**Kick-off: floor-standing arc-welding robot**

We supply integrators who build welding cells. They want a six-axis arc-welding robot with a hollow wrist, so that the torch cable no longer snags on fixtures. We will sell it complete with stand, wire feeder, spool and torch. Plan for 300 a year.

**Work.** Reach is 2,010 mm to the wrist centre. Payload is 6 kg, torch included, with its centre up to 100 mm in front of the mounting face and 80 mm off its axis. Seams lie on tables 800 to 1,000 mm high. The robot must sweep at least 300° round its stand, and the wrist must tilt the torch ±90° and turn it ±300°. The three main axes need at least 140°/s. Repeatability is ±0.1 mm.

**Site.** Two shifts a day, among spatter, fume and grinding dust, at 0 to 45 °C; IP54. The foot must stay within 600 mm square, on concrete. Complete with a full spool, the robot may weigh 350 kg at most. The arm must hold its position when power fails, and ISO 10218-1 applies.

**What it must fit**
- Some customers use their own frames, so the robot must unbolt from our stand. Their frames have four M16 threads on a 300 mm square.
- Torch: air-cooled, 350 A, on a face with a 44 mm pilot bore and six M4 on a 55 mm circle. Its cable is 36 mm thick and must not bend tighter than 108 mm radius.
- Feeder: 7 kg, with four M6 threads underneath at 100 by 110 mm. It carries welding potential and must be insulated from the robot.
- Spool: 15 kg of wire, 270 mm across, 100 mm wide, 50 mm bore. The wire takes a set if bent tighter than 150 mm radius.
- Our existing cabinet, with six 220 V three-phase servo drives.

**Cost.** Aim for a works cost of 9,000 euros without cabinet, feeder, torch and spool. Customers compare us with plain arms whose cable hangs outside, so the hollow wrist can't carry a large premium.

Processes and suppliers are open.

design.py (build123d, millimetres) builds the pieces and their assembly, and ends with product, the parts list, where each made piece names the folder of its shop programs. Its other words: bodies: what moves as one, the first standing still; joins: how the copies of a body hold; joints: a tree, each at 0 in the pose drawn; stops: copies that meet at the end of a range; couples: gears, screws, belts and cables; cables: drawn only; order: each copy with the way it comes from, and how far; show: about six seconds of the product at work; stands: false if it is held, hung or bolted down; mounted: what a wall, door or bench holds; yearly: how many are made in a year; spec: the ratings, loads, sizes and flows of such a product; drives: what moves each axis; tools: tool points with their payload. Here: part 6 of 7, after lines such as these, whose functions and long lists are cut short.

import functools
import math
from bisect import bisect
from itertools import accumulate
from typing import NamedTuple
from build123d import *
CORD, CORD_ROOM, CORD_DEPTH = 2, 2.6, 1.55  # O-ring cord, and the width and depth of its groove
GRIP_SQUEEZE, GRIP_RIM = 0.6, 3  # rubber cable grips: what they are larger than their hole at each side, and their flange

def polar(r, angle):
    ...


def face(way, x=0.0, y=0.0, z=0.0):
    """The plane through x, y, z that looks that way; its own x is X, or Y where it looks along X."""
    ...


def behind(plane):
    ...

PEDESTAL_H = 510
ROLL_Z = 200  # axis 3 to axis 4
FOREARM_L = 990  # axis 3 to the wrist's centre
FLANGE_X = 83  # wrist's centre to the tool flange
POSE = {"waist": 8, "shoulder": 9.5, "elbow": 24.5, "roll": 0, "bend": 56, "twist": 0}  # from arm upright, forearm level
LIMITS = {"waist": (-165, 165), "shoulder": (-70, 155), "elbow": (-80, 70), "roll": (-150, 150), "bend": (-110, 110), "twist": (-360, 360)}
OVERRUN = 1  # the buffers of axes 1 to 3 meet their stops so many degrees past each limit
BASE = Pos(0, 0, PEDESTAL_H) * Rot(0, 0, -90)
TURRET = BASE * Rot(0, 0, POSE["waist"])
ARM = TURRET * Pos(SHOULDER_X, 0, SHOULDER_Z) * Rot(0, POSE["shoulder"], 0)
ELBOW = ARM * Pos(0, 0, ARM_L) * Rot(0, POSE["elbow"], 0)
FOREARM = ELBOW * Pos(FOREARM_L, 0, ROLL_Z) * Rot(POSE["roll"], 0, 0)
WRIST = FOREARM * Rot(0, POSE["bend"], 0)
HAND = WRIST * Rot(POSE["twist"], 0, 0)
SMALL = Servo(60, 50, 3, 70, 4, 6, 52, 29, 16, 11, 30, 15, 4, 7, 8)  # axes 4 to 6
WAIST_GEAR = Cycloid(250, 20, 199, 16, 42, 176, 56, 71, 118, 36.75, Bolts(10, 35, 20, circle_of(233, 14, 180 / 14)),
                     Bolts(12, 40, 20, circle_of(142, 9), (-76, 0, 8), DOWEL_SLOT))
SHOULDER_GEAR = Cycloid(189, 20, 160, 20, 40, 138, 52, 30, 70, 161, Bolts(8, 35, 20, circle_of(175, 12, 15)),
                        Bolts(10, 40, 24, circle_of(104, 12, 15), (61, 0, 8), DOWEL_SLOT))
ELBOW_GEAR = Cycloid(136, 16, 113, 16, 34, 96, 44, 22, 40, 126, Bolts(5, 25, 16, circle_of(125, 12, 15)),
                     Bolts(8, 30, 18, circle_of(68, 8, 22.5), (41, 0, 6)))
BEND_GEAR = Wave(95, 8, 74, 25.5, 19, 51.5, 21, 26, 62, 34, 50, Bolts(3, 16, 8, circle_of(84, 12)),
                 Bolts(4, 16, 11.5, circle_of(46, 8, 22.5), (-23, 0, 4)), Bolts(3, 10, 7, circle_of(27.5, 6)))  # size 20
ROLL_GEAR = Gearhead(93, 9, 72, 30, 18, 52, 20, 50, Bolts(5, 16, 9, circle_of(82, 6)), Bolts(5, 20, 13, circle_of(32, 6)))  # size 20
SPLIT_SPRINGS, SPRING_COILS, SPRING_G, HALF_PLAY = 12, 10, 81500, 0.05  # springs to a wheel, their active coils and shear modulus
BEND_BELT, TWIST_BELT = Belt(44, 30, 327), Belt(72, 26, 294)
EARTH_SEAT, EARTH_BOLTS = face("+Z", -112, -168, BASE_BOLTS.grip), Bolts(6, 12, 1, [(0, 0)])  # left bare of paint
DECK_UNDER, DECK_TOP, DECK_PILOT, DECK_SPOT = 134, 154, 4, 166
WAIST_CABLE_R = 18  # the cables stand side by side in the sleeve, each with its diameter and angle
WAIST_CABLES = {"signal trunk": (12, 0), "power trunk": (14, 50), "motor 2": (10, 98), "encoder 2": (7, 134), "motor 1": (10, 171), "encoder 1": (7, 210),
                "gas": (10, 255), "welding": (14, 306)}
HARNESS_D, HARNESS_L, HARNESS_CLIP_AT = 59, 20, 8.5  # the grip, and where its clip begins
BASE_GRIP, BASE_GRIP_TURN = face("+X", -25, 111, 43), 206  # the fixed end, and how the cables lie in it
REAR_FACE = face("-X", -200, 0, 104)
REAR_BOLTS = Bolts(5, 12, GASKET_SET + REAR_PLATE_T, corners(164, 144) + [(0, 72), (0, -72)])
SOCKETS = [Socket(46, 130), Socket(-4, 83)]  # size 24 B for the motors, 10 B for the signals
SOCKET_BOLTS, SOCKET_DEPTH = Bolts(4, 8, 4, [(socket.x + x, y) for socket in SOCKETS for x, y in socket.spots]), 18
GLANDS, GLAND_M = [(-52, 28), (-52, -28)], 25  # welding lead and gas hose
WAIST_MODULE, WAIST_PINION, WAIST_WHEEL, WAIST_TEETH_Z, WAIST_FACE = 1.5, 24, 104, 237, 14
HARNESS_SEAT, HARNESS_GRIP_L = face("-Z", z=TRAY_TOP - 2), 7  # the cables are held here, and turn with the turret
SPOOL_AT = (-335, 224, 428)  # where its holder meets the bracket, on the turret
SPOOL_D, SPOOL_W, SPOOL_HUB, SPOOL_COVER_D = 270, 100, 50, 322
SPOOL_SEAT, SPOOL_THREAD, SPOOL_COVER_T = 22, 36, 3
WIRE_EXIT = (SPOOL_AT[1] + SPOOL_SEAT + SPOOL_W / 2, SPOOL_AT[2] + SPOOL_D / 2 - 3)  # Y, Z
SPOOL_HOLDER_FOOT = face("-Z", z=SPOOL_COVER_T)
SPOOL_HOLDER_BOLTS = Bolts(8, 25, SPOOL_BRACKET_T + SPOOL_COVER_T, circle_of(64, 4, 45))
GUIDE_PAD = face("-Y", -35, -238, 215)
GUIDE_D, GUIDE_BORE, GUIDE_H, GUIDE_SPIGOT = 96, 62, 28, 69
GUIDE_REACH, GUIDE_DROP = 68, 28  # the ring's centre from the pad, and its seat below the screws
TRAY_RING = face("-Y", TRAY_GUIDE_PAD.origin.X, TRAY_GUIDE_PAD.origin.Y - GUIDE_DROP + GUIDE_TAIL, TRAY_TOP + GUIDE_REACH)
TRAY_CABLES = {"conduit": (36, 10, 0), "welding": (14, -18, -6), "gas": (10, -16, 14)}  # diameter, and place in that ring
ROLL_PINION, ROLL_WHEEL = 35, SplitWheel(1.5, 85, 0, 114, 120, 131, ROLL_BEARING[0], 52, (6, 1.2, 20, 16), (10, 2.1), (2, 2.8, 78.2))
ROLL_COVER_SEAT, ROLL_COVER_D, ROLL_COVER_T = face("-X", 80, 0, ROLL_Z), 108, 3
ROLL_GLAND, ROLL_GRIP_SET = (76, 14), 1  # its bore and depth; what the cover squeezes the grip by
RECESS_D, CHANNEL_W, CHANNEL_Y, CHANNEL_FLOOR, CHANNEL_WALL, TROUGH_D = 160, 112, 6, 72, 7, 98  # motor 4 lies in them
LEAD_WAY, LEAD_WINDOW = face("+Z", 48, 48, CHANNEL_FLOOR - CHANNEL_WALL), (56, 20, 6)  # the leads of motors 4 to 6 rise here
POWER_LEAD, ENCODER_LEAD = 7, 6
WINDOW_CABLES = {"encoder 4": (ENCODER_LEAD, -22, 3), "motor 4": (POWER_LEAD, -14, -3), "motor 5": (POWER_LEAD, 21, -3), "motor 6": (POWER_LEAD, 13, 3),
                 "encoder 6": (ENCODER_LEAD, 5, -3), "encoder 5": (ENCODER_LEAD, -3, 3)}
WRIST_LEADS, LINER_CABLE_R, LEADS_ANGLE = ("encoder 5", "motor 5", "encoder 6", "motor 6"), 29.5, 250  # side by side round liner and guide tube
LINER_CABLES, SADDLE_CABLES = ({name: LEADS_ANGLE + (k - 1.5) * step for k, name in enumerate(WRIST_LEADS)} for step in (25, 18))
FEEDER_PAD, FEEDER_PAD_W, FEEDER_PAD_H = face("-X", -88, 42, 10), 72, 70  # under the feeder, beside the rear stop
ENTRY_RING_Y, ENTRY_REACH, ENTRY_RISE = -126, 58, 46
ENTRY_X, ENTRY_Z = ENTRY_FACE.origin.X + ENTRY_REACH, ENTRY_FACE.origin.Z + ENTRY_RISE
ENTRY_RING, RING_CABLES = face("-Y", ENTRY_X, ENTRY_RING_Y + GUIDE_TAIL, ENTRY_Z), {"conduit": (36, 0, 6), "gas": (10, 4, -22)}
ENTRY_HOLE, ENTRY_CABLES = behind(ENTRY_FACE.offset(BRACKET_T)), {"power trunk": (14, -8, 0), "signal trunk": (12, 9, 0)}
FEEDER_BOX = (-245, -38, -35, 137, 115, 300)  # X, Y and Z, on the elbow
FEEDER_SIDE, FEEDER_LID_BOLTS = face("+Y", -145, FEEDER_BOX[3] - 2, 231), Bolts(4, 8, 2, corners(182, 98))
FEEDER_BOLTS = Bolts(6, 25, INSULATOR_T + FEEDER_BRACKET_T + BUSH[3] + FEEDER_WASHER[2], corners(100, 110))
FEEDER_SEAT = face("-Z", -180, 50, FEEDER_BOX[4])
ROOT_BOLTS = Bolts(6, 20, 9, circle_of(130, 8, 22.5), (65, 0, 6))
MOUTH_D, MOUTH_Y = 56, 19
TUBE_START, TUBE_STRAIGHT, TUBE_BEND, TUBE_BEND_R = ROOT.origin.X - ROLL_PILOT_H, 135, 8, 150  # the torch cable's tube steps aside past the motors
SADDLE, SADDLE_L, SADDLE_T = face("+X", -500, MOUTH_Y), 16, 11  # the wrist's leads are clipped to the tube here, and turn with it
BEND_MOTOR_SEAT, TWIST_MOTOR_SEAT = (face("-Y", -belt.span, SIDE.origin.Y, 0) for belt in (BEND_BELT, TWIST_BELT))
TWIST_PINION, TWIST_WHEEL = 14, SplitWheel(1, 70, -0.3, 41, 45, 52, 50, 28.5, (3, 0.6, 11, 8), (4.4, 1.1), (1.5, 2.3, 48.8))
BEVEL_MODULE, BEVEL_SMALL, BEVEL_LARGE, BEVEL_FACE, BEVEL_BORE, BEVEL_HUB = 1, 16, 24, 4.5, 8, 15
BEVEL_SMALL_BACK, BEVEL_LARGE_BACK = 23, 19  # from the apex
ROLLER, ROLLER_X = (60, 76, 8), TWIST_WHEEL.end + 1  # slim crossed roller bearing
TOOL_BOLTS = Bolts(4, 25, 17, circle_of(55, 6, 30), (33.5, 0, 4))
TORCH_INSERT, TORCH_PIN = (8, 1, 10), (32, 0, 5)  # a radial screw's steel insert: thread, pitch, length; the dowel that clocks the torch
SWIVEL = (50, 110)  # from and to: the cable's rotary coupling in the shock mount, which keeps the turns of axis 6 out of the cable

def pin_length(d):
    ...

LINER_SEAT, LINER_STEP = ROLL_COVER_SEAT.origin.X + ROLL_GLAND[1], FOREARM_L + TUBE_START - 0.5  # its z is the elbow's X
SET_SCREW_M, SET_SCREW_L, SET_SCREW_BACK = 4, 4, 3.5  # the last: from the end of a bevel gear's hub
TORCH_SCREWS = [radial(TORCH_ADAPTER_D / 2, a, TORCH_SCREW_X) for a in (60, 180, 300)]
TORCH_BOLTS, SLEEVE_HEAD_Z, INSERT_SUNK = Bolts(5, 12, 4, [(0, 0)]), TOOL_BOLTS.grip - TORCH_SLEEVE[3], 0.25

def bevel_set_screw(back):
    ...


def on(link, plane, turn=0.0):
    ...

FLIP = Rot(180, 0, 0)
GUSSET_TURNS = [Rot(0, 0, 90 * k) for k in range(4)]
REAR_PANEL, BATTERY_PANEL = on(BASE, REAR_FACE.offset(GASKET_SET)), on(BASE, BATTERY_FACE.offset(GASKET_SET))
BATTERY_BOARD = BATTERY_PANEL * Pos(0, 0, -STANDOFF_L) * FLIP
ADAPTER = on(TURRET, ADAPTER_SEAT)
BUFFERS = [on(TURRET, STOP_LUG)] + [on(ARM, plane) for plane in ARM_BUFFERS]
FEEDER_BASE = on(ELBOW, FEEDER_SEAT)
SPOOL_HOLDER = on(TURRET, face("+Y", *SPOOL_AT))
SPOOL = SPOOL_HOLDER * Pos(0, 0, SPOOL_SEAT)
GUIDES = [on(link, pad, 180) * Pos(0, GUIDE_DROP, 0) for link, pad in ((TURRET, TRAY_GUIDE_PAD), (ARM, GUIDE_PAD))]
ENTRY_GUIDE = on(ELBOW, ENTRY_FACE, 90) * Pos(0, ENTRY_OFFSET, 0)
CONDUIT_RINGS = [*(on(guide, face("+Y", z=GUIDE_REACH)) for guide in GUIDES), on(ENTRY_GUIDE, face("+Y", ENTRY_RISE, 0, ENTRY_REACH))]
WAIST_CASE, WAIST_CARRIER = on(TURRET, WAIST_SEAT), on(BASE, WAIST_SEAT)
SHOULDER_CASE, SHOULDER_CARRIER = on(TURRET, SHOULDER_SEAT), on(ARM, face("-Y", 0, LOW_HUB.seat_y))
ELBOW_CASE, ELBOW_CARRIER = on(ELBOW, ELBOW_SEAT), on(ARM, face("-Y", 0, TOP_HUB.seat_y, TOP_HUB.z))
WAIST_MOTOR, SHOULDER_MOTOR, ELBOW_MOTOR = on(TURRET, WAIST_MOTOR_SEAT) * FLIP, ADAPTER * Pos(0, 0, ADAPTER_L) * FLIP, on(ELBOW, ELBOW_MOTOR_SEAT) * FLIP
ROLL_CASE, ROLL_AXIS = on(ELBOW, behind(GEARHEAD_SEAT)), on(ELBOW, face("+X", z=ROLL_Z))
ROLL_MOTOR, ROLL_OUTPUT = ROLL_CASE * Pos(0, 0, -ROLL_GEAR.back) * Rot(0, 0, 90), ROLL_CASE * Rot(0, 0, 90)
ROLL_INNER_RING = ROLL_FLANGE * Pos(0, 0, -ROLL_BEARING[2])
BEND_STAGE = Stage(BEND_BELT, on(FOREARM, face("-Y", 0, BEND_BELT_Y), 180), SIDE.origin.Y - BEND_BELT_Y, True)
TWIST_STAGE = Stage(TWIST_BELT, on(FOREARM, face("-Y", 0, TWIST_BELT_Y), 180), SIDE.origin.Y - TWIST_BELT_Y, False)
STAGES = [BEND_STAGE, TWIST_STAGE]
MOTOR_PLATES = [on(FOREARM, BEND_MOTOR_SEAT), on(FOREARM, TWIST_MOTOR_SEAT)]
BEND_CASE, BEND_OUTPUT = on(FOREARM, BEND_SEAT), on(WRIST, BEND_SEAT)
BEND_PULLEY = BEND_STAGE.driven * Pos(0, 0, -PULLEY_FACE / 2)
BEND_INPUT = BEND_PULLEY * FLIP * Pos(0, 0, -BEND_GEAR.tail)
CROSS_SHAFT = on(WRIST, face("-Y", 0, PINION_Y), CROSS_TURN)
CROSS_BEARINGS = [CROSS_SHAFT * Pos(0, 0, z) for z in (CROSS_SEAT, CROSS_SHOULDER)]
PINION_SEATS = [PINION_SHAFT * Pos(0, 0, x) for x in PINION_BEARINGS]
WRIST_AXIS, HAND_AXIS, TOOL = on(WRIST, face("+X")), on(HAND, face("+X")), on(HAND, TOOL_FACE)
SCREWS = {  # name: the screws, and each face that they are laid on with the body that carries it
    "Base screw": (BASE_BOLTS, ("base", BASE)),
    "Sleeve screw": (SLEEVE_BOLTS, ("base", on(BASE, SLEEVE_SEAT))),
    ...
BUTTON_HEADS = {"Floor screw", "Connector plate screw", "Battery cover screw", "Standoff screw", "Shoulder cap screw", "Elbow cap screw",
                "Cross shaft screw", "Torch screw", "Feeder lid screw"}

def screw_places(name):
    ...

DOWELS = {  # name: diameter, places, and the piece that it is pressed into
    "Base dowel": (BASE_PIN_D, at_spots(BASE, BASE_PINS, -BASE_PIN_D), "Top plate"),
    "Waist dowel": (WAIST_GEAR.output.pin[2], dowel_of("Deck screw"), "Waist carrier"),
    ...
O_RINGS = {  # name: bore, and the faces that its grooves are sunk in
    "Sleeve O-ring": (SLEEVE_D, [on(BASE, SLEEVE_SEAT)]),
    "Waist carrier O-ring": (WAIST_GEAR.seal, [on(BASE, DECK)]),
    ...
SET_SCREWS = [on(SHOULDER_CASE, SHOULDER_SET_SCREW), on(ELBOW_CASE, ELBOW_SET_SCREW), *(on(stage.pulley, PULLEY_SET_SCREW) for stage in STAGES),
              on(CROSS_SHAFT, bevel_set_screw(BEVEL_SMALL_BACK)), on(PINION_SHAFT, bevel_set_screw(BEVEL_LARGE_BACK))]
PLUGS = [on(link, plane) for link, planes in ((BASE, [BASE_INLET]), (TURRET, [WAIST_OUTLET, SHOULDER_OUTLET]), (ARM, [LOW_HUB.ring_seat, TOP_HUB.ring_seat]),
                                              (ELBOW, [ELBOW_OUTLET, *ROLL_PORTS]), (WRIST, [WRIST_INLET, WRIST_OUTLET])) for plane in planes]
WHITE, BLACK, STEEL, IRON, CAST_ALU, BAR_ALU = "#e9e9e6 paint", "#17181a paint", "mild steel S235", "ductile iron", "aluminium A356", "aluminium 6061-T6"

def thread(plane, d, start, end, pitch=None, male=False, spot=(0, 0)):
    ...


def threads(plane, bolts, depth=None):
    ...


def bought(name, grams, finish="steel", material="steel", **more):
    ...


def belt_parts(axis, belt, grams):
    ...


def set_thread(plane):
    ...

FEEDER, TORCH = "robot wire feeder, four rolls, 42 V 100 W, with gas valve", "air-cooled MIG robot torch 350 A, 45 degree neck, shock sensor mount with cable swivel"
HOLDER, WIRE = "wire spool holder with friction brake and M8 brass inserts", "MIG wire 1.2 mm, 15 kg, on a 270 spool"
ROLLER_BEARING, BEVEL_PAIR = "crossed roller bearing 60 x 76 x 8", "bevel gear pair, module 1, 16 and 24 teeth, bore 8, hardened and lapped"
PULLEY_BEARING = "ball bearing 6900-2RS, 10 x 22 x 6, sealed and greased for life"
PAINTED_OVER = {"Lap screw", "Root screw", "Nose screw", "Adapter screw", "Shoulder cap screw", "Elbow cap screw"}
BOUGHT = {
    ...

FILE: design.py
    **belt_parts("Bend", BEND_BELT, 26), **belt_parts("Twist", TWIST_BELT, 20),
    "Small bevel gear": bought(BEVEL_PAIR, 13, threads=set_thread(bevel_set_screw(BEVEL_SMALL_BACK))),
    "Large bevel gear": bought(BEVEL_PAIR, 19, threads=set_thread(bevel_set_screw(BEVEL_LARGE_BACK))),
    **{f"{name} bearing {ring}": {"bought": f"BEARING {size}"} for name, size in (("Cross", 6801), ("Pinion", 698)) for ring in ("inner", "outer")},
    "Pulley bearing inner": bought(PULLEY_BEARING, 3), "Pulley bearing outer": bought(PULLEY_BEARING, 6),
    "Cross seal": bought("slim shaft sealing ring G 14 x 21 x 3, NBR", 1.1, "black rubber", "rubber NBR"),
    "Roller bearing inner": bought(ROLLER_BEARING, 45), "Roller bearing outer": bought(ROLLER_BEARING, 45),
    "Waist seal": bought("radial shaft seal 60 x 80 x 8, NBR", 25, "black rubber", "rubber NBR"), "Flange seal": bought("radial shaft seal 65 x 80 x 8, NBR",
        20, "black rubber", "rubber NBR"),
    "Roll seal": bought("radial shaft seal 80 x 100 x 10, NBR", 40, "black rubber", "rubber NBR"),
    "Spindle seal": bought("slim shaft sealing ring G 50 x 58 x 4, NBR", 5, "black rubber", "rubber NBR"),
    "Pinion washer": bought("shaft end washer 6.6 x 24 x 3", 10), "Cross washer": bought("shaft end washer 4.3 x 15 x 1.5", 2),
    "Cross key": bought("parallel key DIN 6885 A 3 x 3 x 10", 0.7),
    "Bevel shim": bought("pack of shims 8 x 10.4, 2 thick as set", 0.5), "Cross shim": bought("shim ring DIN 988 8 x 14, 0.5 thick as set", 0.4),
    "Inner spacer": bought("bearing spacer 8 x 11 x 7", 2.4), "Outer spacer": bought("bearing spacer 16 x 19 x 7", 4.4),
    "Feeder case": bought(FEEDER, 6200, "#1d1e21 paint", "aluminium", threads=threads(FEEDER_SEAT, FEEDER_BOLTS) + threads(FEEDER_SIDE, FEEDER_LID_BOLTS)),
    "Feeder lid": bought(FEEDER, 500, "#6b6e78 paint"), "Feeder door": bought(FEEDER, 500, "#c9cad0 paint", "PC"),
    "Spool holder": bought(HOLDER, 400, "black plastic", "PA6", threads=threads(SPOOL_HOLDER_FOOT, SPOOL_HOLDER_BOLTS)),
    "Spool hub": bought(HOLDER, 300, "black plastic", "PA6", threads=[thread(Plane.XY.offset(SPOOL_SEAT + SPOOL_W), SPOOL_THREAD, -2, 20, 3, True)]),
    "Spool cover": bought("clear spool cover for 300 spools", 600, "clear", "PC"), "Spool nut": bought("spool nut M36 x 3", 60, "black plastic", "PA6",
        threads=[thread(Plane.XY, SPOOL_THREAD, 0, 21, 3)]),
    "Spool": bought(WIRE, 700, "#2b2d33 plastic", "PS"), "Wire": bought(WIRE, 15000, "copper"),
    "Shock mount": bought(TORCH, 1300, "#1d1e21 paint", "aluminium"), "Torch neck": bought(TORCH, 500, "black plastic", "copper"),
    "Torch nozzle": bought(TORCH, 130, "#4a3a34 paint", "copper"), "Torch swivel": bought(TORCH, 250, "brass", "brass"),
    "Torch sleeve": bought("flanged steel compression limiter for M4, 7 x 17, flange 10 x 1", 3.5, "zinc steel"),
    "Torch insert": bought("screw-in steel thread insert M5, M8 x 1 outside, 10 long", 2.2, "zinc steel",
                           threads=[thread(Plane.XY, TORCH_BOLTS.m, 0, -TORCH_INSERT[2]), thread(Plane.XY, TORCH_INSERT[0], 0, -TORCH_INSERT[2], TORCH_INSERT[1], True)]),
    "Set screw": {"bought": f"ISO4026 M{SET_SCREW_M}x{SET_SCREW_L}"},
    **{name: {"bought": f"{'ISO7380' if name in BUTTON_HEADS else 'ISO4762'} M{bolts.m}x{bolts.length}", **({"finish": WHITE} if name in PAINTED_OVER else {})}
       for name, (bolts, *_) in SCREWS.items()},
    **{name: {"bought": f"ISO2338 {d}x{pin_length(d)}"} for name, (d, *_) in DOWELS.items()},
    **{name: {"bought": f"ORING {d}x{CORD}"} for name, (d, _) in O_RINGS.items()},
}


def copies(*names):
    """A name that doesn't end in a copy's number stands for its first copy."""
    return [name if name.split("-")[-1].isdigit() else f"{name}-1" for name in names]


def numbered(name, count):
    return [f"{name}-{k + 1}" for k in range(count)]


def servo_case(size, k=1):
    return [f"{size} {part}-{k}" for part in ("stator", "brake", "encoder")]


def half_wheel_parts(axis):
    return [*numbered(f"{axis} spring", SPLIT_SPRINGS), f"{axis} half wheel", f"{axis} snap ring"]


def screw_set(name, k=0):
    """The copies on the k-th face of a group of screws."""
    count = len(SCREWS[name][0].spots)
    return numbered(name, (k + 1) * count)[-count:]


BODIES = {
    "base": copies("Foot plate"),
    "turret": copies("Turret", "Waist case", "Waist seal", "Waist case O-ring", "Centre bearing outer", "Harness grip", *numbered("Large pilot O-ring", 2),
                     *servo_case("Large"), *servo_case("Large", 2), "Motor adapter", "Adapter O-ring", "Shoulder case", "Shoulder case O-ring", "Buffer",
                     "Screw plug-2", "Screw plug-3", "Guide bracket", "Conduit ring", "Turret grip", "Spool bracket", "Spool holder", "Spool cover",
                     "Harness bracket", "Harness clip"),
    "spool": copies("Spool hub", "Spool", "Wire", "Spool nut"),
    "centre gear": copies("Centre gear", "Centre bearing inner"),
    "waist rotor": copies("Large rotor", "Waist pinion", "Pinion washer"),
    "shoulder rotor": copies("Large rotor-2", "Shoulder input gear", "Set screw"),
    "lower arm": copies("Lower arm", "Shoulder carrier", "Shoulder dowel", "Shoulder carrier O-ring", "Elbow carrier", "Elbow dowel", "Elbow carrier O-ring",
                        "Shoulder clamp ring", "Elbow clamp ring", "Screw plug-4", "Screw plug-5", "Shoulder cap", "Elbow cap",
                        *numbered("Buffer", 4)[1:], "Guide bracket-2", "Conduit ring-2"),
    "elbow": copies("Elbow housing", "Elbow cover", "Elbow case", "Elbow case O-ring", "Medium pilot O-ring", *servo_case("Medium"),
                    *numbered("Screw plug", 8)[5:], "Entry bracket", "Conduit ring-3", "Conduit grip", "Entry grip", "Lead grip", "Feeder bracket",
                    "Feeder insulator", *numbered("Feeder bush", 4), "Feeder case", "Feeder lid", "Feeder door", "Roll case", "Roll case O-ring", "Roll seal",
                    "Roll bearing outer", "Roll nose", *servo_case("Small"), *numbered("Feeder washer", 4), "Roll liner", "Liner O-ring", "Roll grip", "Roll cover"),
    "elbow rotor": copies("Medium rotor", "Elbow input gear", "Set screw-2"),
    "roll pinion": copies("Roll output", "Roll pinion"),
    "roll rotor": copies("Small rotor", "Roll input"),
    "forearm": copies("Forearm", "Roll wheel", *half_wheel_parts("Roll"), "Roll bearing inner", "Roll flange", "Roll sleeve", "Guide tube", "Mouth trim",
                      "Root dowel", "Bend housing", *numbered("Lap dowel", 2), "Side cover", "Bend case", *numbered("Motor plate", 2),
                      *servo_case("Small", 2), *servo_case("Small", 3), "Bend belt", "Twist belt", "Lead saddle", "Lead clip", "Lap gasket"),
    "bend input": copies("Bend input", "Bend pulley", "Cross bearing outer", "Pulley bearing outer", "Cross seal"),
    "bend rotor": copies("Small rotor-2", "Bend motor pulley", "Set screw-3"),
    "twist rotor": copies("Small rotor-3", "Twist motor pulley", "Set screw-4"),
    "cross shaft": copies("Cross shaft", "Cross key", "Cross bearing inner", "Pulley bearing inner", "Twist pulley", "Cross washer",
                          "Cross shim", "Small bevel gear", "Set screw-5"),
    "wrist": copies("Wrist body", "Bend output", *numbered("Pinion bearing outer", 2), "Outer spacer", "Roller bearing outer", "Wrist cap",
                    "Flange seal", "Spindle seal", "Wrist dowel", "Screw plug-9", "Screw plug-10", "Wrist O-ring", "Wrist liner"),
    "twist pinion": copies("Twist pinion", *numbered("Pinion bearing inner", 2), "Bevel shim", "Inner spacer", "Large bevel gear", "Set screw-6"),
    "hand": copies("Tool flange", "Twist spindle", *half_wheel_parts("Twist"), "Roller bearing inner", "Tool dowel", "Torch adapter",
                   *numbered("Torch sleeve", len(TOOL_BOLTS.spots)), *numbered("Torch insert", len(TORCH_SCREWS)), "Torch dowel",
                   "Shock mount", "Torch neck", "Torch nozzle"),
    "swivel": copies("Torch swivel"),
}
for screw_name, (_, *screw_faces) in SCREWS.items():
    for index, (carrier, _) in enumerate(screw_faces):
        BODIES[carrier] += screw_set(screw_name, index)


def point(place, *xyz):
    return [round(v, 3) for v in (place * Pos(*xyz or (0, 0, 0))).position]


def way(place, sign=1):
    return [round(sign * v, 6) for v in Plane(place).z_dir]


def hinge(name, link, moves, place):
    limits = {"range": [end - POSE[name] for end in LIMITS[name]]} if name in LIMITS else {}
    return {"name": name, "type": "hinge", "on": link, "moves": moves, "at": point(place), "axis": way(place), **limits}

JOINTS = [
    hinge("waist", "base", "turret", WAIST_CASE * FLIP), hinge("shoulder", "turret", "lower arm", SHOULDER_CASE * FLIP),
    hinge("elbow", "lower arm", "elbow", ELBOW_CASE * FLIP),
    hinge("roll", "elbow", "forearm", ROLL_INNER_RING), hinge("bend", "forearm", "wrist", BEND_CASE),
    hinge("twist", "wrist", "hand", WRIST_AXIS * Pos(0, 0, ROLLER_X)),
    *(hinge(name, link, name, place) for name, link, place in [
        ("centre gear", "turret", WAIST_CASE), ("waist rotor", "turret", WAIST_MOTOR), ("shoulder rotor", "turret", SHOULDER_MOTOR),
        ("elbow rotor", "elbow", ELBOW_MOTOR),
        ("roll pinion", "elbow", ROLL_OUTPUT), ("roll rotor", "elbow", ROLL_MOTOR), ("bend input", "forearm", BEND_INPUT * FLIP),
        ("bend rotor", "forearm", BEND_STAGE.rotor),
        ("twist pinion", "wrist", PINION_SEATS[0]), ("cross shaft", "wrist", CROSS_BEARINGS[0]), ("twist rotor", "forearm", TWIST_STAGE.rotor)]),
    {**hinge("spool", "turret", "spool", SPOOL), "holds_by": copies("Spool holder", "Spool hub")},  # the feeder draws the wire off it, against the brake
    hinge("swivel", "hand", "swivel", TOOL * Pos(0, 0, SWIVEL[0])),  # the torch cable holds it still while axis 6 turns
]
STOPS = [{"joint": joint, "at": LIMITS[joint][end] + (2 * end - 1) * OVERRUN - POSE[joint], "between": copies(buffer, casting)} for joint, casting, buffers in [
    ("waist", "Base", ("Buffer-1", "Buffer-1")), ("shoulder", "Turret", ("Buffer-4", "Buffer-2")), ("elbow", "Elbow housing", ("Buffer-3", "Buffer-3"))]
    for end, buffer in enumerate(buffers)]


def couple(follows, drive, between, **how):
    return {"follows": follows, "drive": drive, "between": copies(*between), **how}


COUPLES = [
    couple("centre gear", "waist", ["Centre gear", "Waist carrier"], ratio=WAIST_GEAR.ratio, unit=True),
    couple("waist rotor", "centre gear", ["Waist pinion", "Centre gear"], ratio=-WAIST_WHEEL / WAIST_PINION),
    couple("shoulder rotor", "shoulder", ["Shoulder input gear", "Shoulder carrier"], ratio=-SHOULDER_GEAR.ratio, unit=True),
    couple("elbow rotor", "elbow", ["Elbow input gear", "Elbow carrier"], ratio=ELBOW_GEAR.ratio, unit=True),
    couple("roll pinion", "roll", ["Roll pinion", "Roll wheel"], ratio=-ROLL_WHEEL.teeth / ROLL_PINION),
    couple("roll rotor", "roll pinion", ["Roll input", "Roll output"], ratio=-ROLL_GEAR.ratio, unit=True),
    couple("bend input", "bend", ["Bend input", "Bend output"], ratio=BEND_GEAR.ratio, unit=True),
    couple("bend rotor", "bend input", ["Bend motor pulley", "Bend pulley"], belt="Bend belt-1"),
    couple("twist pinion", "twist", ["Twist pinion", "Twist spindle"], ratio=-TWIST_WHEEL.teeth / TWIST_PINION),
    couple("cross shaft", "twist pinion", ["Small bevel gear", "Large bevel gear"], ratio=-BEVEL_LARGE / BEVEL_SMALL),
    couple("twist rotor", "cross shaft", ["Twist motor pulley", "Twist pulley"], belt="Twist belt-1"),
]
JOINS = [
    *([gusset, plate, "weld"] for name, plate in (("Foot gusset", "Foot plate-1"), ("Top gusset", "Top plate-1")) for gusset in numbered(name, 4)),
    *([piece, "Column-1", "weld"] for piece in ["Foot plate-1", "Top plate-1", *numbered("Foot gusset", 4), *numbered("Top gusset", 4)]),
    *([dowel, f"{host}-1", "press"] for name, (_, places, host) in DOWELS.items() for dowel in numbered(name, len(places))),
    *([*copies(*pair), "press"] for pair in [
        ("Waist seal", "Turret"), ("Centre bearing inner", "Centre gear"), ("Roll seal", "Elbow housing"), ("Mouth trim", "Forearm"),
        ("Harness grip", "Turret"), ("Turret grip", "Conduit ring"), ("Conduit grip", "Conduit ring-3"),
        ("Entry grip", "Entry bracket"), ("Guide tube", "Mouth trim"), ("Roll grip", "Elbow housing"), ("Cross seal", "Bend input"), ("Wrist liner", "Wrist body"),
        *((sleeve, "Torch adapter") for sleeve in numbered("Torch sleeve", len(TOOL_BOLTS.spots))),
        ("Lead grip", "Elbow housing"), ("Flange seal", "Wrist cap"), ("Spindle seal", "Wrist body"), ("Cross bearing inner", "Cross shaft"),
        ("Pulley bearing inner", "Cross shaft"),
        ("Pulley bearing outer", "Bend pulley"), ("Pinion bearing inner", "Twist pinion"),
        ("Pinion bearing inner-2", "Twist pinion")]),  # dowels are m6 and ground bearing seats k5, drawn at their nominal size
    *([*copies(*pair), "glue"] for pair in [  # retaining compound: for rings with no shoulder behind them, and beside the bevel gears' set screws
        ("Cross bearing outer", "Bend input"), ("Pinion bearing outer", "Wrist body"), ("Pinion bearing outer-2", "Wrist body"),
        ("Centre bearing outer", "Turret"), ("Small bevel gear", "Cross shaft"), ("Large bevel gear", "Twist pinion"), ("Roll sleeve", "Roll flange")]),
    [*copies("Lap gasket", "Bend housing"), "glue"],
    *([*copies(*pair), "clamp"] for pair in [("Harness clip", "Harness grip"), ("Harness clip-2", "Base grip"), ("Harness clip-2", "Harness hanger"),
                                             ("Lead clip", "Lead saddle"), ("Lead clip", "Guide tube")]),
]


def put(names, place=None, travel=300, sign=1):
    """Copies that come in from the side that the z of place points to (from the opposite side, with sign -1)."""
    step = {"put": [name if name[0] == "@" else copies(name)[0] for name in ([names] if isinstance(names, str) else names)]}
    return step if place is None else {**step, "from": way(place, sign), "travel": travel}


def by_path(name, place, *moves):
    """A copy that leaves its seat by these moves, which are measured in the frame of place."""
    return {"put": copies(name), "path": [[round(b - a, 3) for a, b in zip(point(place), point(place, *move))] for move in moves]}


def drive_in(name, k=0, travel=300):
    return put(screw_set(name, k), SCREWS[name][1 + k][1], travel)


def press_in(name):
    return put(numbered(name, len(DOWELS[name][1])), DOWELS[name][1][0], 100)


def lay_in(name, k=0):
    return put(f"{name}-{k + 1}", O_RINGS[name][1][k])


def set_screw(k):
    return put(f"Set screw-{k}", SET_SCREWS[k - 1], 60)


def group(name, *steps):
    return {"group": name, "steps": list(steps)}


def servo(size, k=1):
    return put([*servo_case(size, k), f"{size} rotor-{k}"])


def belt_motor(axis, k):
    stage = STAGES[k - 1]
    return group(f"{axis.lower()} motor", servo("Small", k + 1), put(f"Motor plate-{k}", stage.rotor, 60), drive_in("Small motor screw", k, 120),
                 put(f"{axis} motor pulley", stage.rotor, 60), set_screw(k + 2))


def split_wheel(axis, wheel, place):
    """The springs lie free while the two pockets are in line; the half goes into mesh first, and with the pinion held the wheel is
    levered on by a tooth and pushed home."""
    *springs, half, ring = half_wheel_parts(axis)
    return put(wheel), put(springs, place, 40, -1), put(half, place, 40, -1), put(ring, place, 40, -1)


def conduit_guide(k):
    return (group(f"guide {k}", put(f"Guide bracket-{k}"), put(f"Conduit ring-{k}", CONDUIT_RINGS[k - 1], 60), drive_in("Ring screw", k - 1, 80)),
            put(f"@guide {k}", GUIDES[k - 1], 30), drive_in("Guide bracket screw", k - 1, 60))


def slip_on(belt):
    return {**put(belt), "in_place": "wound"}  # an endless belt, slipped over its pulleys while the motor is slid toward them


def screw_plugs(*numbers):
    return [put(f"Screw plug-{k}", PLUGS[k - 1], 60) for k in numbers]


def bearing(name, k=1):
    return [f"{name} bearing {ring}-{k}" for ring in ("inner", "outer")]


ORDER = [
    put("Foot plate"), put("Column", BASE, 100), *(put(f"Foot gusset-{k + 1}", on(turn, face("+X"))) for k, turn in enumerate(GUSSET_TURNS)),
    put("Top plate", BASE, 100), *(put(f"Top gusset-{k + 1}", on(turn, face("+X"))) for k, turn in enumerate(GUSSET_TURNS)),
    put(numbered("Anchor", 4), BASE, 100), press_in("Base dowel"),
    group("waist",
          put("Turret"), put("Waist seal", WAIST_CASE), lay_in("Waist case O-ring"),
          group("waist gear", put(["Waist case", "Waist carrier", "Centre gear"]), put(bearing("Centre"), WAIST_CASE, 40, -1)), put("@waist gear", WAIST_CASE),
          drive_in("Waist case screw"),
          press_in("Waist dowel"), lay_in("Waist carrier O-ring"), put("Buffer", BUFFERS[0]), drive_in("Buffer screw"),
          put("Base", WAIST_CASE, 400), drive_in("Deck screw"),
          lay_in("Sleeve O-ring"), put("Cable sleeve", WAIST_CASE, 400), drive_in("Sleeve screw"),
          put("Harness bracket", BASE, 60), drive_in("Harness screw", 0, 60), put("Harness grip", BASE, 60), put("Harness clip", BASE, 40),
          put("Harness hanger", WAIST_CASE, 200), drive_in("Harness screw", 1, 200),
          *(by_path(name, BASE, (HARNESS_L + 4, 0, 0), (0, 0, -100)) for name in ("Base grip", "Harness clip-2")),
          put("Floor plate", WAIST_CASE, 60), drive_in("Floor screw", travel=60)),
    put("@waist", BASE, 200), drive_in("Base screw", travel=100), put(["Earth lug", "Earth lug sleeve"], BASE, 60), drive_in("Earth screw", travel=60),
    *screw_plugs(1, 2, 3),
    group("waist motor", servo("Large"), put("Waist pinion", WAIST_MOTOR, 80), put("Pinion washer", WAIST_MOTOR, 40), drive_in("Pinion screw", travel=40)),
    lay_in("Large pilot O-ring"), put("@waist motor", WAIST_MOTOR, sign=-1), drive_in("Large motor screw"),
    lay_in("Shoulder case O-ring"), put(["Shoulder case", "Shoulder carrier"], SHOULDER_CASE), drive_in("Shoulder case screw"),
    lay_in("Adapter O-ring"), put("Motor adapter", ADAPTER), drive_in("Adapter screw"), lay_in("Large pilot O-ring", 1),
    group("shoulder motor", servo("Large", 2), put("Shoulder input gear", SHOULDER_MOTOR, 80), set_screw(1)), put("@shoulder motor", ADAPTER),
    drive_in("Large motor screw", 1),
    *conduit_guide(1), put("Turret grip", on(TURRET, TRAY_RING), 40, -1), press_in("Shoulder dowel"), lay_in("Shoulder carrier O-ring"),
    group("lower arm", put("Lower arm"), put(numbered("Buffer", 4)[1:], BUFFERS[1]), *(drive_in("Buffer screw", k) for k in (1, 2, 3)), *screw_plugs(4, 5)),
    put("@lower arm", SHOULDER_CASE), put("Shoulder clamp ring", SHOULDER_CASE), drive_in("Shoulder hub screw"),
    put("Shoulder cap", SHOULDER_CASE), drive_in("Shoulder cap screw"),
    *conduit_guide(2),
    group("elbow",
          put("Elbow housing"), *screw_plugs(6, 7, 8), by_path("Lead grip", ELBOW, (0, 0, -8), (0, 80, 0)), lay_in("Elbow case O-ring"),
          put(["Elbow case", "Elbow carrier"], ELBOW_CASE), drive_in("Elbow case screw"),
          press_in("Elbow dowel"), lay_in("Elbow carrier O-ring"), lay_in("Medium pilot O-ring"),
          group("elbow motor", servo("Medium"), put("Elbow input gear", ELBOW_MOTOR, 80), set_screw(2)), put("@elbow motor", ELBOW_MOTOR, sign=-1),
          drive_in("Medium motor screw"),
          put("Roll seal", ROLL_AXIS),
          group("roll wheel", *split_wheel("Roll", "Roll wheel", ROLL_AXIS), put(bearing("Roll"), ROLL_AXIS, 40)), put("@roll wheel", ROLL_AXIS),
          drive_in("Roll bearing screw"), put("Roll flange", ROLL_AXIS), drive_in("Roll flange screw"), press_in("Root dowel"), lay_in("Roll case O-ring"),
          group("roll gear", put(["Roll case", "Roll output", "Roll input"]), put("Roll pinion", ROLL_AXIS, 40), drive_in("Roll pinion screw", travel=40)),
          put("@roll gear", ROLL_AXIS, sign=-1), drive_in("Roll case screw"),
          put([*servo_case("Small"), "Small rotor"], ROLL_AXIS, sign=-1), drive_in("Small motor screw"), put("Roll sleeve", ROLL_AXIS),
          group("roll liner", put("Roll liner"), put("Liner O-ring", ROLL_AXIS, 20)), put("@roll liner", ROLL_AXIS, sign=-1),
          put("Roll grip", ROLL_AXIS, sign=-1), put("Roll cover", ROLL_AXIS, sign=-1), drive_in("Roll cover screw"),
          put("Roll nose", ROLL_AXIS), drive_in("Nose screw"), put("Elbow cover", ELBOW_MOTOR, sign=-1), drive_in("Elbow cover screw")),
    put("@elbow", ELBOW_CASE, sign=-1), put("Elbow clamp ring", ELBOW_CASE), drive_in("Elbow hub screw"), put("Elbow cap", ELBOW_CASE), drive_in("Elbow cap screw"),
    group("forearm", put("Forearm"), by_path("Guide tube", FOREARM, (-40, 0, 0), (0, -MOUTH_Y / 2, 0), (-500, 0, 0)), put("Mouth trim", ROLL_AXIS, 80),
          by_path("Lead saddle", FOREARM, (60, 0, 0), (0, -12, -12), (0, -38, 0), (0, 0, 35), (0, -150, 0)),
          {**put("Lead clip"), "in_place": "opened"}),  # its band is passed round the tube through the motors' window
    put("@forearm", ROLL_AXIS), *(by_path(name, place, (0, 0, 30), (2 * x, 2 * y, 0))
                                  for name, place, (x, y) in zip(screw_set("Root screw"), screw_places("Root screw"), ROOT_BOLTS.spots)),
    group("entry guide", put("Entry bracket"), put("Entry grip", ENTRY_GUIDE, 60), put("Conduit ring-3", CONDUIT_RINGS[2], 60), drive_in("Ring screw", 2, 200),
          put("Conduit grip", CONDUIT_RINGS[2], 60, -1)),
    put("@entry guide", ENTRY_GUIDE, 100), drive_in("Entry screw", travel=150),
    group("wrist drive",
          put("Bend housing"), press_in("Lap dowel"), put(["Bend case", "Bend output", "Bend input"], BEND_CASE, 100), drive_in("Bend case screw", travel=100),
          press_in("Wrist dowel"), put("Lap gasket", ROLL_AXIS, 20, -1),
          group("cross shaft", put("Cross shaft"), put(bearing("Cross"), CROSS_SHAFT, 60, -1), put("Cross shim", CROSS_SHAFT, 60, -1),
                put("Small bevel gear", CROSS_SHAFT, 60, -1), set_screw(5)),
          put("@cross shaft", BEND_CASE, 150), put("Cross seal", CROSS_SHAFT, 60),
          group("bend pulley", put("Bend pulley"), put(bearing("Pulley"), BEND_PULLEY, 40, -1)), put("@bend pulley", CROSS_SHAFT, 80),
          drive_in("Bend pulley screw", travel=80),
          by_path("Cross key", CROSS_SHAFT, (2.5, 0, 0), (0, 0, 60)), put("Twist pulley", CROSS_SHAFT, 60), put("Cross washer", CROSS_SHAFT, 60),
          drive_in("Cross shaft screw", travel=60),
          group("wrist",
                put("Wrist body"), put("Large bevel gear", BEND_CASE, 80, -1),
                group("twist pinion", put("Twist pinion"), put(bearing("Pinion", 2), WRIST_AXIS, 40, -1),
                      put(["Inner spacer", "Outer spacer"], WRIST_AXIS, 40, -1), put(bearing("Pinion"), WRIST_AXIS, 40, -1),
                      put("Bevel shim", WRIST_AXIS, 40, -1)),
                put("@twist pinion", WRIST_AXIS, 80), set_screw(6), *screw_plugs(9, 10),
                put("Wrist liner", WRIST_AXIS, 80), put("Spindle seal", WRIST_AXIS, 80),
                group("spindle", *split_wheel("Twist", "Twist spindle", WRIST_AXIS), put(bearing("Roller"), WRIST_AXIS, 40)),
                put("@spindle", WRIST_AXIS, 80),
                group("wrist cap", put("Wrist cap"), put("Flange seal", WRIST_AXIS, 40)), put("@wrist cap", WRIST_AXIS, 80),
                drive_in("Wrist cap screw", travel=80),
                group("tool flange", put("Tool flange"), press_in("Tool dowel")), put("@tool flange", WRIST_AXIS, 80),
                drive_in("Spindle screw", travel=80), lay_in("Wrist O-ring")),
          put("@wrist", BEND_CASE, 100), drive_in("Wrist screw", travel=150)),
    put("@wrist drive", BEND_CASE, 30, -1), drive_in("Lap screw", travel=150),
    belt_motor("Bend", 1), put("@bend motor", MOTOR_PLATES[0], 200), belt_motor("Twist", 2), put("@twist motor", MOTOR_PLATES[1], 200),
    slip_on("Bend belt"), slip_on("Twist belt"), drive_in("Motor plate screw"), drive_in("Motor plate screw", 1),
    put("Side cover", MOTOR_PLATES[0], 100), drive_in("Side cover screw", travel=100),
    group("rear panel", put("Connector plate"), put(["Motor connector", "Connector"], REAR_PANEL, 100), drive_in("Connector screw", travel=100),
          put(numbered("Gland", 2), REAR_PANEL, 100), put(numbered("Gland nut", 2), REAR_PANEL, 60, -1)),
    put("Connector gasket", REAR_PANEL, 100), put("@rear panel", REAR_PANEL, 100), drive_in("Connector plate screw", travel=100),
    group("battery", put("Battery cover"), put(numbered("Standoff", 4), BATTERY_BOARD, 40), drive_in("Standoff screw", travel=40),
          put("Battery board", BATTERY_BOARD, 40), drive_in("Board screw", travel=40)),
    put("Battery gasket", BATTERY_PANEL, 100), put("@battery", BATTERY_PANEL, 100), drive_in("Battery cover screw", travel=100),
    put("Spool bracket", BASE, 40), drive_in("Spool bracket screw", travel=60), put("Spool cover", SPOOL_HOLDER),
    put(["Spool holder", "Spool hub"], SPOOL_HOLDER), drive_in("Spool holder screw", travel=40),
    put(["Spool", "Wire"], SPOOL_HOLDER), put("Spool nut", SPOOL_HOLDER),
    put("Feeder bracket", on(ELBOW, FEEDER_PAD)), drive_in("Feeder bracket screw"), put("Feeder insulator", FEEDER_BASE, 20, -1),
    put(numbered("Feeder bush", 4), FEEDER_BASE, 20), put(["Feeder case", "Feeder lid", "Feeder door"], ELBOW),
    put(numbered("Feeder washer", 4), FEEDER_BASE, 20), drive_in("Feeder screw", travel=30), drive_in("Feeder lid screw"),
    group("torch adapter", put("Torch adapter"), put(numbered("Torch sleeve", len(TOOL_BOLTS.spots)), TOOL, 40), press_in("Torch dowel"),
          *(put(f"Torch insert-{k + 1}", on(TOOL, plane), 20) for k, plane in enumerate(TORCH_SCREWS))),
    put("@torch adapter", TOOL, 100), drive_in("Tool screw", travel=100), put(["Shock mount", "Torch swivel", "Torch neck", "Torch nozzle"], TOOL, 100),
    *(drive_in("Torch screw", k, 40) for k in range(3)),
]

# Supply. The cabinet (three-phase 380 V, 5 kVA, a breaker or fuse on each rail) is left out;
# its drives and rails reach the robot at the base's two keyed connectors.
#   Motor rail, 220 V three-phase from six servo drives, motor connector: axes 1 and 2 take 10 A (30 A peak, for 3 s) on 1.5 mm2 and axis 3 takes
#     4.8 A (14 A peak) on 1 mm2, each on a module of four 40 A contacts; axes 4 to 6 take 1.6 A (5 A peak) on 0.5 mm2 and share a module of twelve
#     10 A contacts. Each power lead has U, V, W, earth, the brake's pair and the thermal protector's pair.
#   Brake rail, 24 V 4 A from the cabinet's brake outputs, fifth module: 0.9 A each for axes 1 and 2, 0.4 A for axis 3, 0.3 A each for axes 4 to 6.
#   Thermal rail, 24 V 60 mA, sixth module (a common feed, six returns, five contacts spare): each motor's protector opens the over-temperature
#     input of its own drive, which stops the robot.
#   Encoder rail, 5 V 1.2 A from the drives, signal connector: each encoder lead has supply, a shielded data pair and the battery pair.
#   Battery rail, 3.6 V under 1 mA, from the cell on the battery board, by the battery lead to the signal connector and on to the six encoders.
#   Feeder rail, 42 V 4 A from the welding source, signal connector: trunk and feeder lead to the feeder's motor and gas valve.
#   Welding current, 350 A at 40% duty on 50 mm2, by the welding lead to the feeder's stud and through the torch cable; it returns from the work
#     by the source's own lead. Gas goes in the red hose to the feeder's valve, and through the torch cable to the nozzle.
#   Earth, 6 mm2 from the cabinet to the base's own screw; turret, elbow and forearm are earthed by their motors' leads.
#   Stop circuit, 24 V on two channels: the buttons on pendant and cabinet, and the shock mount's switch (two cores of the torch cable, the
#     feeder's control lead, signal trunk, signal connector), drop the drives' contactors and the brake rail.
# Axes 1 and 2 have leads of their own through the waist; two trunks in the conduit carry axes 3 to 6 and divide inside the elbow.
# The wire hose hangs free from spool to feeder, in bends of 150 or more, so that the 1.2 wire takes no set.
LINKS = {"base": BASE, "turret": TURRET, "lower arm": ARM, "elbow": ELBOW, "forearm": FOREARM, "wrist": WRIST, "swivel": HAND}
RUBBER, RED = "black rubber", "#a3283a plastic"
PANEL_X = REAR_FACE.origin.X - REAR_BOLTS.grip
WAIST_LOOP = [(165, 62, 40), (85, 62, 70), (35, 62, 90), (26, 85, 45), (26, 120, 120)]  # its bends: side, radius, angle
LEADS_BOW, LEADS_STEPS = -85, 6  # how far the wrist's leads swing round the guide tube between their grips, which is 12 of slack


def cable(d, finish, *route):
    """A route names a link, then gives points in that link's frame, each with its heading where that matters."""
    stops, link = [], None
    for item in route:
        if isinstance(item, str):
            link = item
            continue
        at = Vector(point(LINKS[link], *item[:3]))
        stops.append((link, at, Vector(point(LINKS[link], *item[3:])) - LINKS[link].position if item[3:] else None))
    chords = [(b[1] - a[1]).normalized() for a, b in zip(stops, stops[1:])]
    headings = [chords[0], *(a + b for a, b in zip(chords, chords[1:])), chords[-1]]
    through = [[link, list(at), list((given or heading).normalized())] for (link, at, given), heading in zip(stops, headings)]
    return {"d": d, "finish": finish, "through": through}


def through_waist(name):
    """The harness hangs in a loop from the base's grip, and rises loose through the sleeve to the turret's grip. Between the two, 0.7 m of torsion
    cable (360 degrees a metre) takes up axis 1."""
    around = WAIST_CABLES[name][1]
    x, y = polar(WAIST_CABLE_R, around)
    place = Pos(0, 0, DECK_UNDER - 2) * FLIP
    stops = [(*point(place, x, -y, 0), 0, 0, 1)]
    for side, radius, angle in WAIST_LOOP:
        for _ in range(steps := math.ceil(angle / 30)):
            place = place * Rot(0, 0, side) * Pos(radius, 0, 0) * Rot(0, angle / steps, 0) * Pos(-radius, 0, 0) * Rot(0, 0, -side)
            stops.insert(0, (*point(place, x, -y, 0), *way(place, -1)))
    return (*through_grip(BASE_GRIP, (0, *polar(WAIST_CABLE_R, around + BASE_GRIP_TURN)), 0, HARNESS_L), *stops,
            "turret", *through_grip(HARNESS_SEAT, (0, x, -y), HARNESS_GRIP_L + 4, -HARNESS_L))


def through_grip(plane, place, *heights):
    """Points on a straight run through a cable grip, at these heights over its flange."""
    heading = plane.z_dir * math.copysign(1, heights[-1] - heights[0])
    return [(*plane.from_local_coords((*place[1:], z)), *heading) for z in heights]


def through_window(name):
    return through_grip(LEAD_WAY, WINDOW_CABLES[name], -GRIP_RIM, CHANNEL_WALL)


def from_connector(k, y, z):
    return "base", (PANEL_X + SOCKET_DEPTH, SOCKETS[k].x + y, REAR_FACE.origin.Z + z, 1, 0, 0)


def from_gland(k):
    y, z = GLANDS[k][0], REAR_FACE.origin.Z - GLANDS[k][1]
    return ("base", (-620, y - 70 - 30 * k, 8 - PEDESTAL_H), (-440, y - 40 - 25 * k, 8 - PEDESTAL_H, 1, 0.15, 0), (-325 - 25 * k, y - 10, -330),
            (-305 - 25 * k, y, z - 80, 0, 0, 1), (-235, y, z, 1, 0, 0), (-188, y, z, 1, 0, 0))


def up_the_arm(name):
    """The way that conduit, welding lead and gas hose share: through the turret's ring, under the shoulder and through the arm's ring. Each is gripped
    in the first ring and slides in the second."""
    _, dx, dy = TRAY_CABLES[name]
    x, y = GUIDE_PAD.origin.X + dx, GUIDE_PAD.origin.Y - GUIDE_REACH + dy
    return (*through_grip(TRAY_RING, TRAY_CABLES[name], -GRIP_RIM, GUIDE_H), (30 + dx, -260 + (dx + dy) / 4, 340 + dy), (100 + dx, -350 + dy, 420 + (dy - dx) / 4),
            "lower arm", (x, y, 160, 0, 0, 1), (x, y, 205, 0, 0, 1), (x - 55, y + 16, 480), (x - 20, y, 720))


def along_tube(name, share):
    """Where a wrist lead lies on the forearm, at that share of its way from the gland to the saddle."""
    start = LINER_SEAT - FOREARM_L
    x = start + (SADDLE.origin.X - start) * share
    knee = TUBE_START + TUBE_STRAIGHT + TUBE_BEND_R * math.tan(math.radians(TUBE_BEND / 2))
    aside = min(max((x - knee) * math.tan(math.radians(TUBE_BEND)), 0), MOUTH_Y)
    y, z = polar(LINER_CABLE_R, LINER_CABLES[name] + (SADDLE_CABLES[name] - LINER_CABLES[name]) * share + LEADS_BOW * math.sin(math.pi * share) ** 2)
    return Vector(x, aside + y, z)


def through_roll(name):
    """A wrist lead stands still as far as the gland, and turns with the forearm from the saddle on. Between the two, 0.4 m of torsion cable
    (540 degrees a metre) winds along the smooth tubes; the whole range of axis 4 uses 9 of its slack."""
    run = [(*along_tube(name, k / LEADS_STEPS), *(along_tube(name, (k + 0.1) / LEADS_STEPS) - along_tube(name, (k - 0.1) / LEADS_STEPS)))
           for k in range(1, LEADS_STEPS)]
    half = LEADS_STEPS // 2
    return (*through_grip(behind(ROLL_COVER_SEAT), (0, *polar(LINER_CABLE_R, LINER_CABLES[name])), -ROLL_COVER_T, ROLL_GLAND[1]),
            *((x + FOREARM_L, y, z + ROLL_Z, *heading) for x, y, z, *heading in run[:half]), "forearm", *run[half:],
            *through_grip(SADDLE, (0, *polar(LINER_CABLE_R, SADDLE_CABLES[name])), 0, SADDLE_L))


def to_wrist_motor(seat, plug):
    """The end of a lead at the power plug (0) or the encoder plug (1) of motor 5 or 6."""
    along = (SMALL.stator_l - SMALL.square / 6 - 3, SMALL.length - SMALL.encoder_l / 2)[plug]
    ahead = (-1, 1)[plug]
    return seat.origin.X - 11 * ahead, seat.origin.Y + along, -SMALL.square / 2 - 4 + 3 * plug, ahead, 0, 0


(POWER_IN, POWER_HELD), (SIGNAL_IN, SIGNAL_HELD) = (through_grip(ENTRY_HOLE, place, -GRIP_RIM, 14) for place in ENTRY_CABLES.values())
POWER_SPLIT, SIGNAL_SPLIT = (106, -3, 44, -1, 0, -0.7), (110, 17, 46, -1, 0.2, -0.6)
CABLES = [
    *(cable(d, RUBBER, "base", (PANEL_X - 44, y, REAR_FACE.origin.Z - pitch / 2 - 10.5, 0, 0, -1), (-262, y + 15, -200), (-300, y + 30, -420),
            (-420, y + 50, d / 2 - PEDESTAL_H, -1, 0.1, 0), (-620, y + 60, d / 2 - PEDESTAL_H))
      for d, (y, pitch) in zip((20, 16), SOCKETS)),  # to the cabinet
    cable(5, "#9aa82e plastic", "base", (EARTH_SEAT.origin.X, EARTH_SEAT.origin.Y - 26, EARTH_SEAT.origin.Z + 3, 0, -1, 0), (-135, -235, -30),
          (-250, -250, -330), (-400, -220, 2.5 - PEDESTAL_H, -1, 0.2, 0), (-620, -190, 2.5 - PEDESTAL_H)),  # earth
    cable(4, RED, "base", (-58, 149, 76, 0, -1, 0), (-58, 80, 100), (-102, 13, 103), (-140, -11, 90),
          (PANEL_X + SOCKET_DEPTH, -6, 80, -1, 0, 0)),  # battery lead
    cable(10, RUBBER, *from_connector(0, 0, 22), (-137, 48, 107), (-88, 87, 68), *through_waist("motor 1"), (-19, 15, 346), (10, 95, 392), (-33, 175, 380),
          (-96, 120, 363, 0, -1, 0)),  # motor 1
    cable(7, RUBBER, *from_connector(1, -8, 22), (-141, -5, 103), (-81, 71, 59), *through_waist("encoder 1"), (-24, 0, 396), (-16, 78, 456), (-57, 127, 466),
          (-96, 90, 469, 0, -1, 0)),  # encoder 1
    cable(10, RUBBER, *from_connector(0, 0, 0), (-137, 53, 90), (-87, 90, 51), *through_waist("motor 2"), (-4, 37, 349), (0, 81, 359), (18, 126, 336),
          (79, 169, 310), (128, 163, 318), (150, 158, 360, 0, 0, 1)),  # motor 2
    cable(7, RUBBER, *from_connector(1, 8, 22), (-138, 20, 107), (-84, 81, 61), *through_waist("encoder 2"), (-11, 56, 369), (5, 150, 355), (70, 250, 325),
          (132, 266, 340), (150, 264, 390, 0, 0, 1)),  # encoder 2
    cable(14, RUBBER, *from_connector(0, 0, -22), (-145, 49, 70), (-85, 90, 28), *through_waist("power trunk"), (7, -2, 345), (-1, -39, 364),
          (-5, -80, 364, 0, -1, 0)),  # power trunk
    cable(12, RUBBER, *from_connector(1, 0, 0), (-113, 50, 59), (-96, 68, 41), (-75, 81, 31), *through_waist("signal trunk"), (15, -12, 337), (8, -37, 352),
          (0, -80, 350, 0, -1, 0)),  # signal trunk
    cable(36, RUBBER, "turret", (-5, -80, 356, 0, -1, 0), *up_the_arm("conduit"), "elbow", (86, -353, 56), (154, -287, 122),
          *through_grip(ENTRY_RING, RING_CABLES["conduit"], GUIDE_H + 4, -GRIP_RIM)),  # conduit
    cable(14, RUBBER, "elbow", (ENTRY_X - 6, ENTRY_RING_Y + 9, ENTRY_Z + 2, 0, 1, 0), (212, -45, 74), (195, -18, 60), POWER_IN, POWER_HELD,
          POWER_SPLIT),  # power trunk
    cable(12, RUBBER, "elbow", (ENTRY_X + 9, ENTRY_RING_Y + 9, ENTRY_Z + 2, 0.1, 1, 0), (227, -50, 71), (210, -8, 54), SIGNAL_IN, SIGNAL_HELD,
          SIGNAL_SPLIT),  # signal trunk
    cable(8, RUBBER, "elbow", POWER_SPLIT, (78, 5, 9), (60, 45, -18), (37, 76, -42), (11, 82, -46, -1, 0, 0)),  # motor 3
    cable(ENCODER_LEAD, RUBBER, "elbow", SIGNAL_SPLIT, (85, 39, 19), (58, 85, 0), (50, 118, -22), (32, 139, -39), (11, 143, -42, -1, 0, 0)),  # encoder 3
    cable(POWER_LEAD, RUBBER, "elbow", POWER_SPLIT, (83, 0, 28), (54, 20, 23), *through_window("motor 4"), (27, 36, 99, -0.4, -0.5, 1)),  # motor 4
    cable(ENCODER_LEAD, RUBBER, "elbow", SIGNAL_SPLIT, (83, 71, 9), (61, 80, 15), *through_window("encoder 4"), (2, 43, 106),
          (-19, 34, 110, -1, -0.4, 0)),  # encoder 4
    cable(POWER_LEAD, RUBBER, "elbow", POWER_SPLIT, (85, 8, 30), (72, 29, 34), *through_window("motor 5"), (55, 50, 121), (28, 27, 157), (42, -6, 171),
          *through_roll("motor 5"), (-445, 10, -28), (-395, 16, -35), (-357, -19, -40, 0.2, -1.1, 0), to_wrist_motor(BEND_MOTOR_SEAT, 0)),  # motor 5
    cable(POWER_LEAD, RUBBER, "elbow", POWER_SPLIT, (80, 10, 22), (66, 30, 26), *through_window("motor 6"), (45, 56, 130), (44, 28, 164),
          *through_roll("motor 6"), (-416, 20, -39), (-380, 12, -46), (-321, -26, -51, 0.3, -1.3, 0.5), to_wrist_motor(TWIST_MOTOR_SEAT, 0)),  # motor 6
    cable(ENCODER_LEAD, RUBBER, "elbow", SIGNAL_SPLIT, (80, 28, 17), (59, 39, 24), *through_window("encoder 6"), (38, 37, 122), (41, 12, 157),
          *through_roll("encoder 6"), (-444, 8, -35), to_wrist_motor(TWIST_MOTOR_SEAT, 1)),  # encoder 6
    cable(ENCODER_LEAD, RUBBER, "elbow", SIGNAL_SPLIT, (79, 49, 25), (61, 55, 31), *through_window("encoder 5"), (30, 44, 124), (21, 12, 157), (40, -16, 176),
          *through_roll("encoder 5"), (-471, -6, -23, 1.1, -0.7, -0.5), to_wrist_motor(BEND_MOTOR_SEAT, 1)),  # encoder 5
    cable(14, RUBBER, *from_gland(0), (-135, -29, 68), (-97, 47, 48), (-65, 83, 47, 0.9, 0.7, 0.1), *through_waist("welding"),
          (2, -23, 338, -1.1, -1, 1.7), (-22, -56, 357, -0.8, -1.4, 0), *up_the_arm("welding"),
          "elbow", (-11, -274, 9), (10, -120, 180), (4, -20, 240), (16, 48, 232), (-22, 102, 149, 0, 0, -1)),  # welding lead
    cable(10, RED, *from_gland(1), (-121, -26, 107), (-96, 50, 78), (-71, 87, 68), *through_waist("gas"), (-18, -27, 351), (-28, -56, 369),
          *up_the_arm("gas"), "elbow", (105, -290, 81), (192, -214, 84), *through_grip(ENTRY_RING, RING_CABLES["gas"], GUIDE_H + 4, -GRIP_RIM), (225, 0, 11),
          (205, 110, -28), (60, 205, -62), (-95, 215, -32), (-189, 203, 63), (-160, 200, 138), (-108, 149, 151, 0.2, -1, 0)),  # gas hose
    cable(12, "#4a4560 plastic", "elbow", (ENTRY_X + 4, ENTRY_RING_Y + 9, ENTRY_Z + 16, 0, 1, 0), (239, -35, 72), (221, 109, -37), (62, 214, -76),
          (-102, 222, -48), (-217, 209, 62), (-300, 168, 152), (-293, 124, 177), (FEEDER_BOX[0], 100, 180, 1, 0, 0)),  # feeder lead
    cable(8, RUBBER, "elbow", (FEEDER_BOX[1] + 20, FEEDER_BOX[3] - 45, FEEDER_BOX[5] - 30, 1, 0, 0), (23, 107, 242), (30, 118, 165), (136, 118, 125),
          (181, 112, 68), (195, 58, 6), (193, -31, 53), (ENTRY_X - 9, ENTRY_RING_Y + 9, ENTRY_Z + 15, 0, -1, 0)),  # control lead

    cable(8, "#4c566e plastic", "turret", (SPOOL_AT[0], *WIRE_EXIT, -1, 0, 0), (SPOOL_AT[0] - SPOOL_D / 2 + 30, *WIRE_EXIT, -1, 0, 0), (-688, 159, 677),
          (-701, -160, 768), (-517, -387, 948), "elbow", (-488, -149, -60), (-422, -24, 132), (FEEDER_BOX[0] - 22, 0, ROLL_Z, 1, 0, 0)),  # wire hose
    cable(36, RUBBER, "elbow", (FEEDER_BOX[1] + 30, 0, ROLL_Z, 1, 0, 0), (60, 0, ROLL_Z, 1, 0, 0), "forearm", (TUBE_START + TUBE_STRAIGHT, 0, 0, 1, 0, 0),
          (SADDLE.origin.X, MOUTH_Y, 0, 1, 0, 0), (-390, MOUTH_Y, -3, 1, 0, 0), (-318, 20, 9), (-216, 20, 66), (-125, 15, 89), (-43, 7, 61),
          "wrist", (54, 0, 0, 1, 0, 0), "swivel", (FLANGE_X + SWIVEL[0], 0, 0, 1, 0, 0)),  # torch cable; its bow is the slack that axis 5 takes up
]
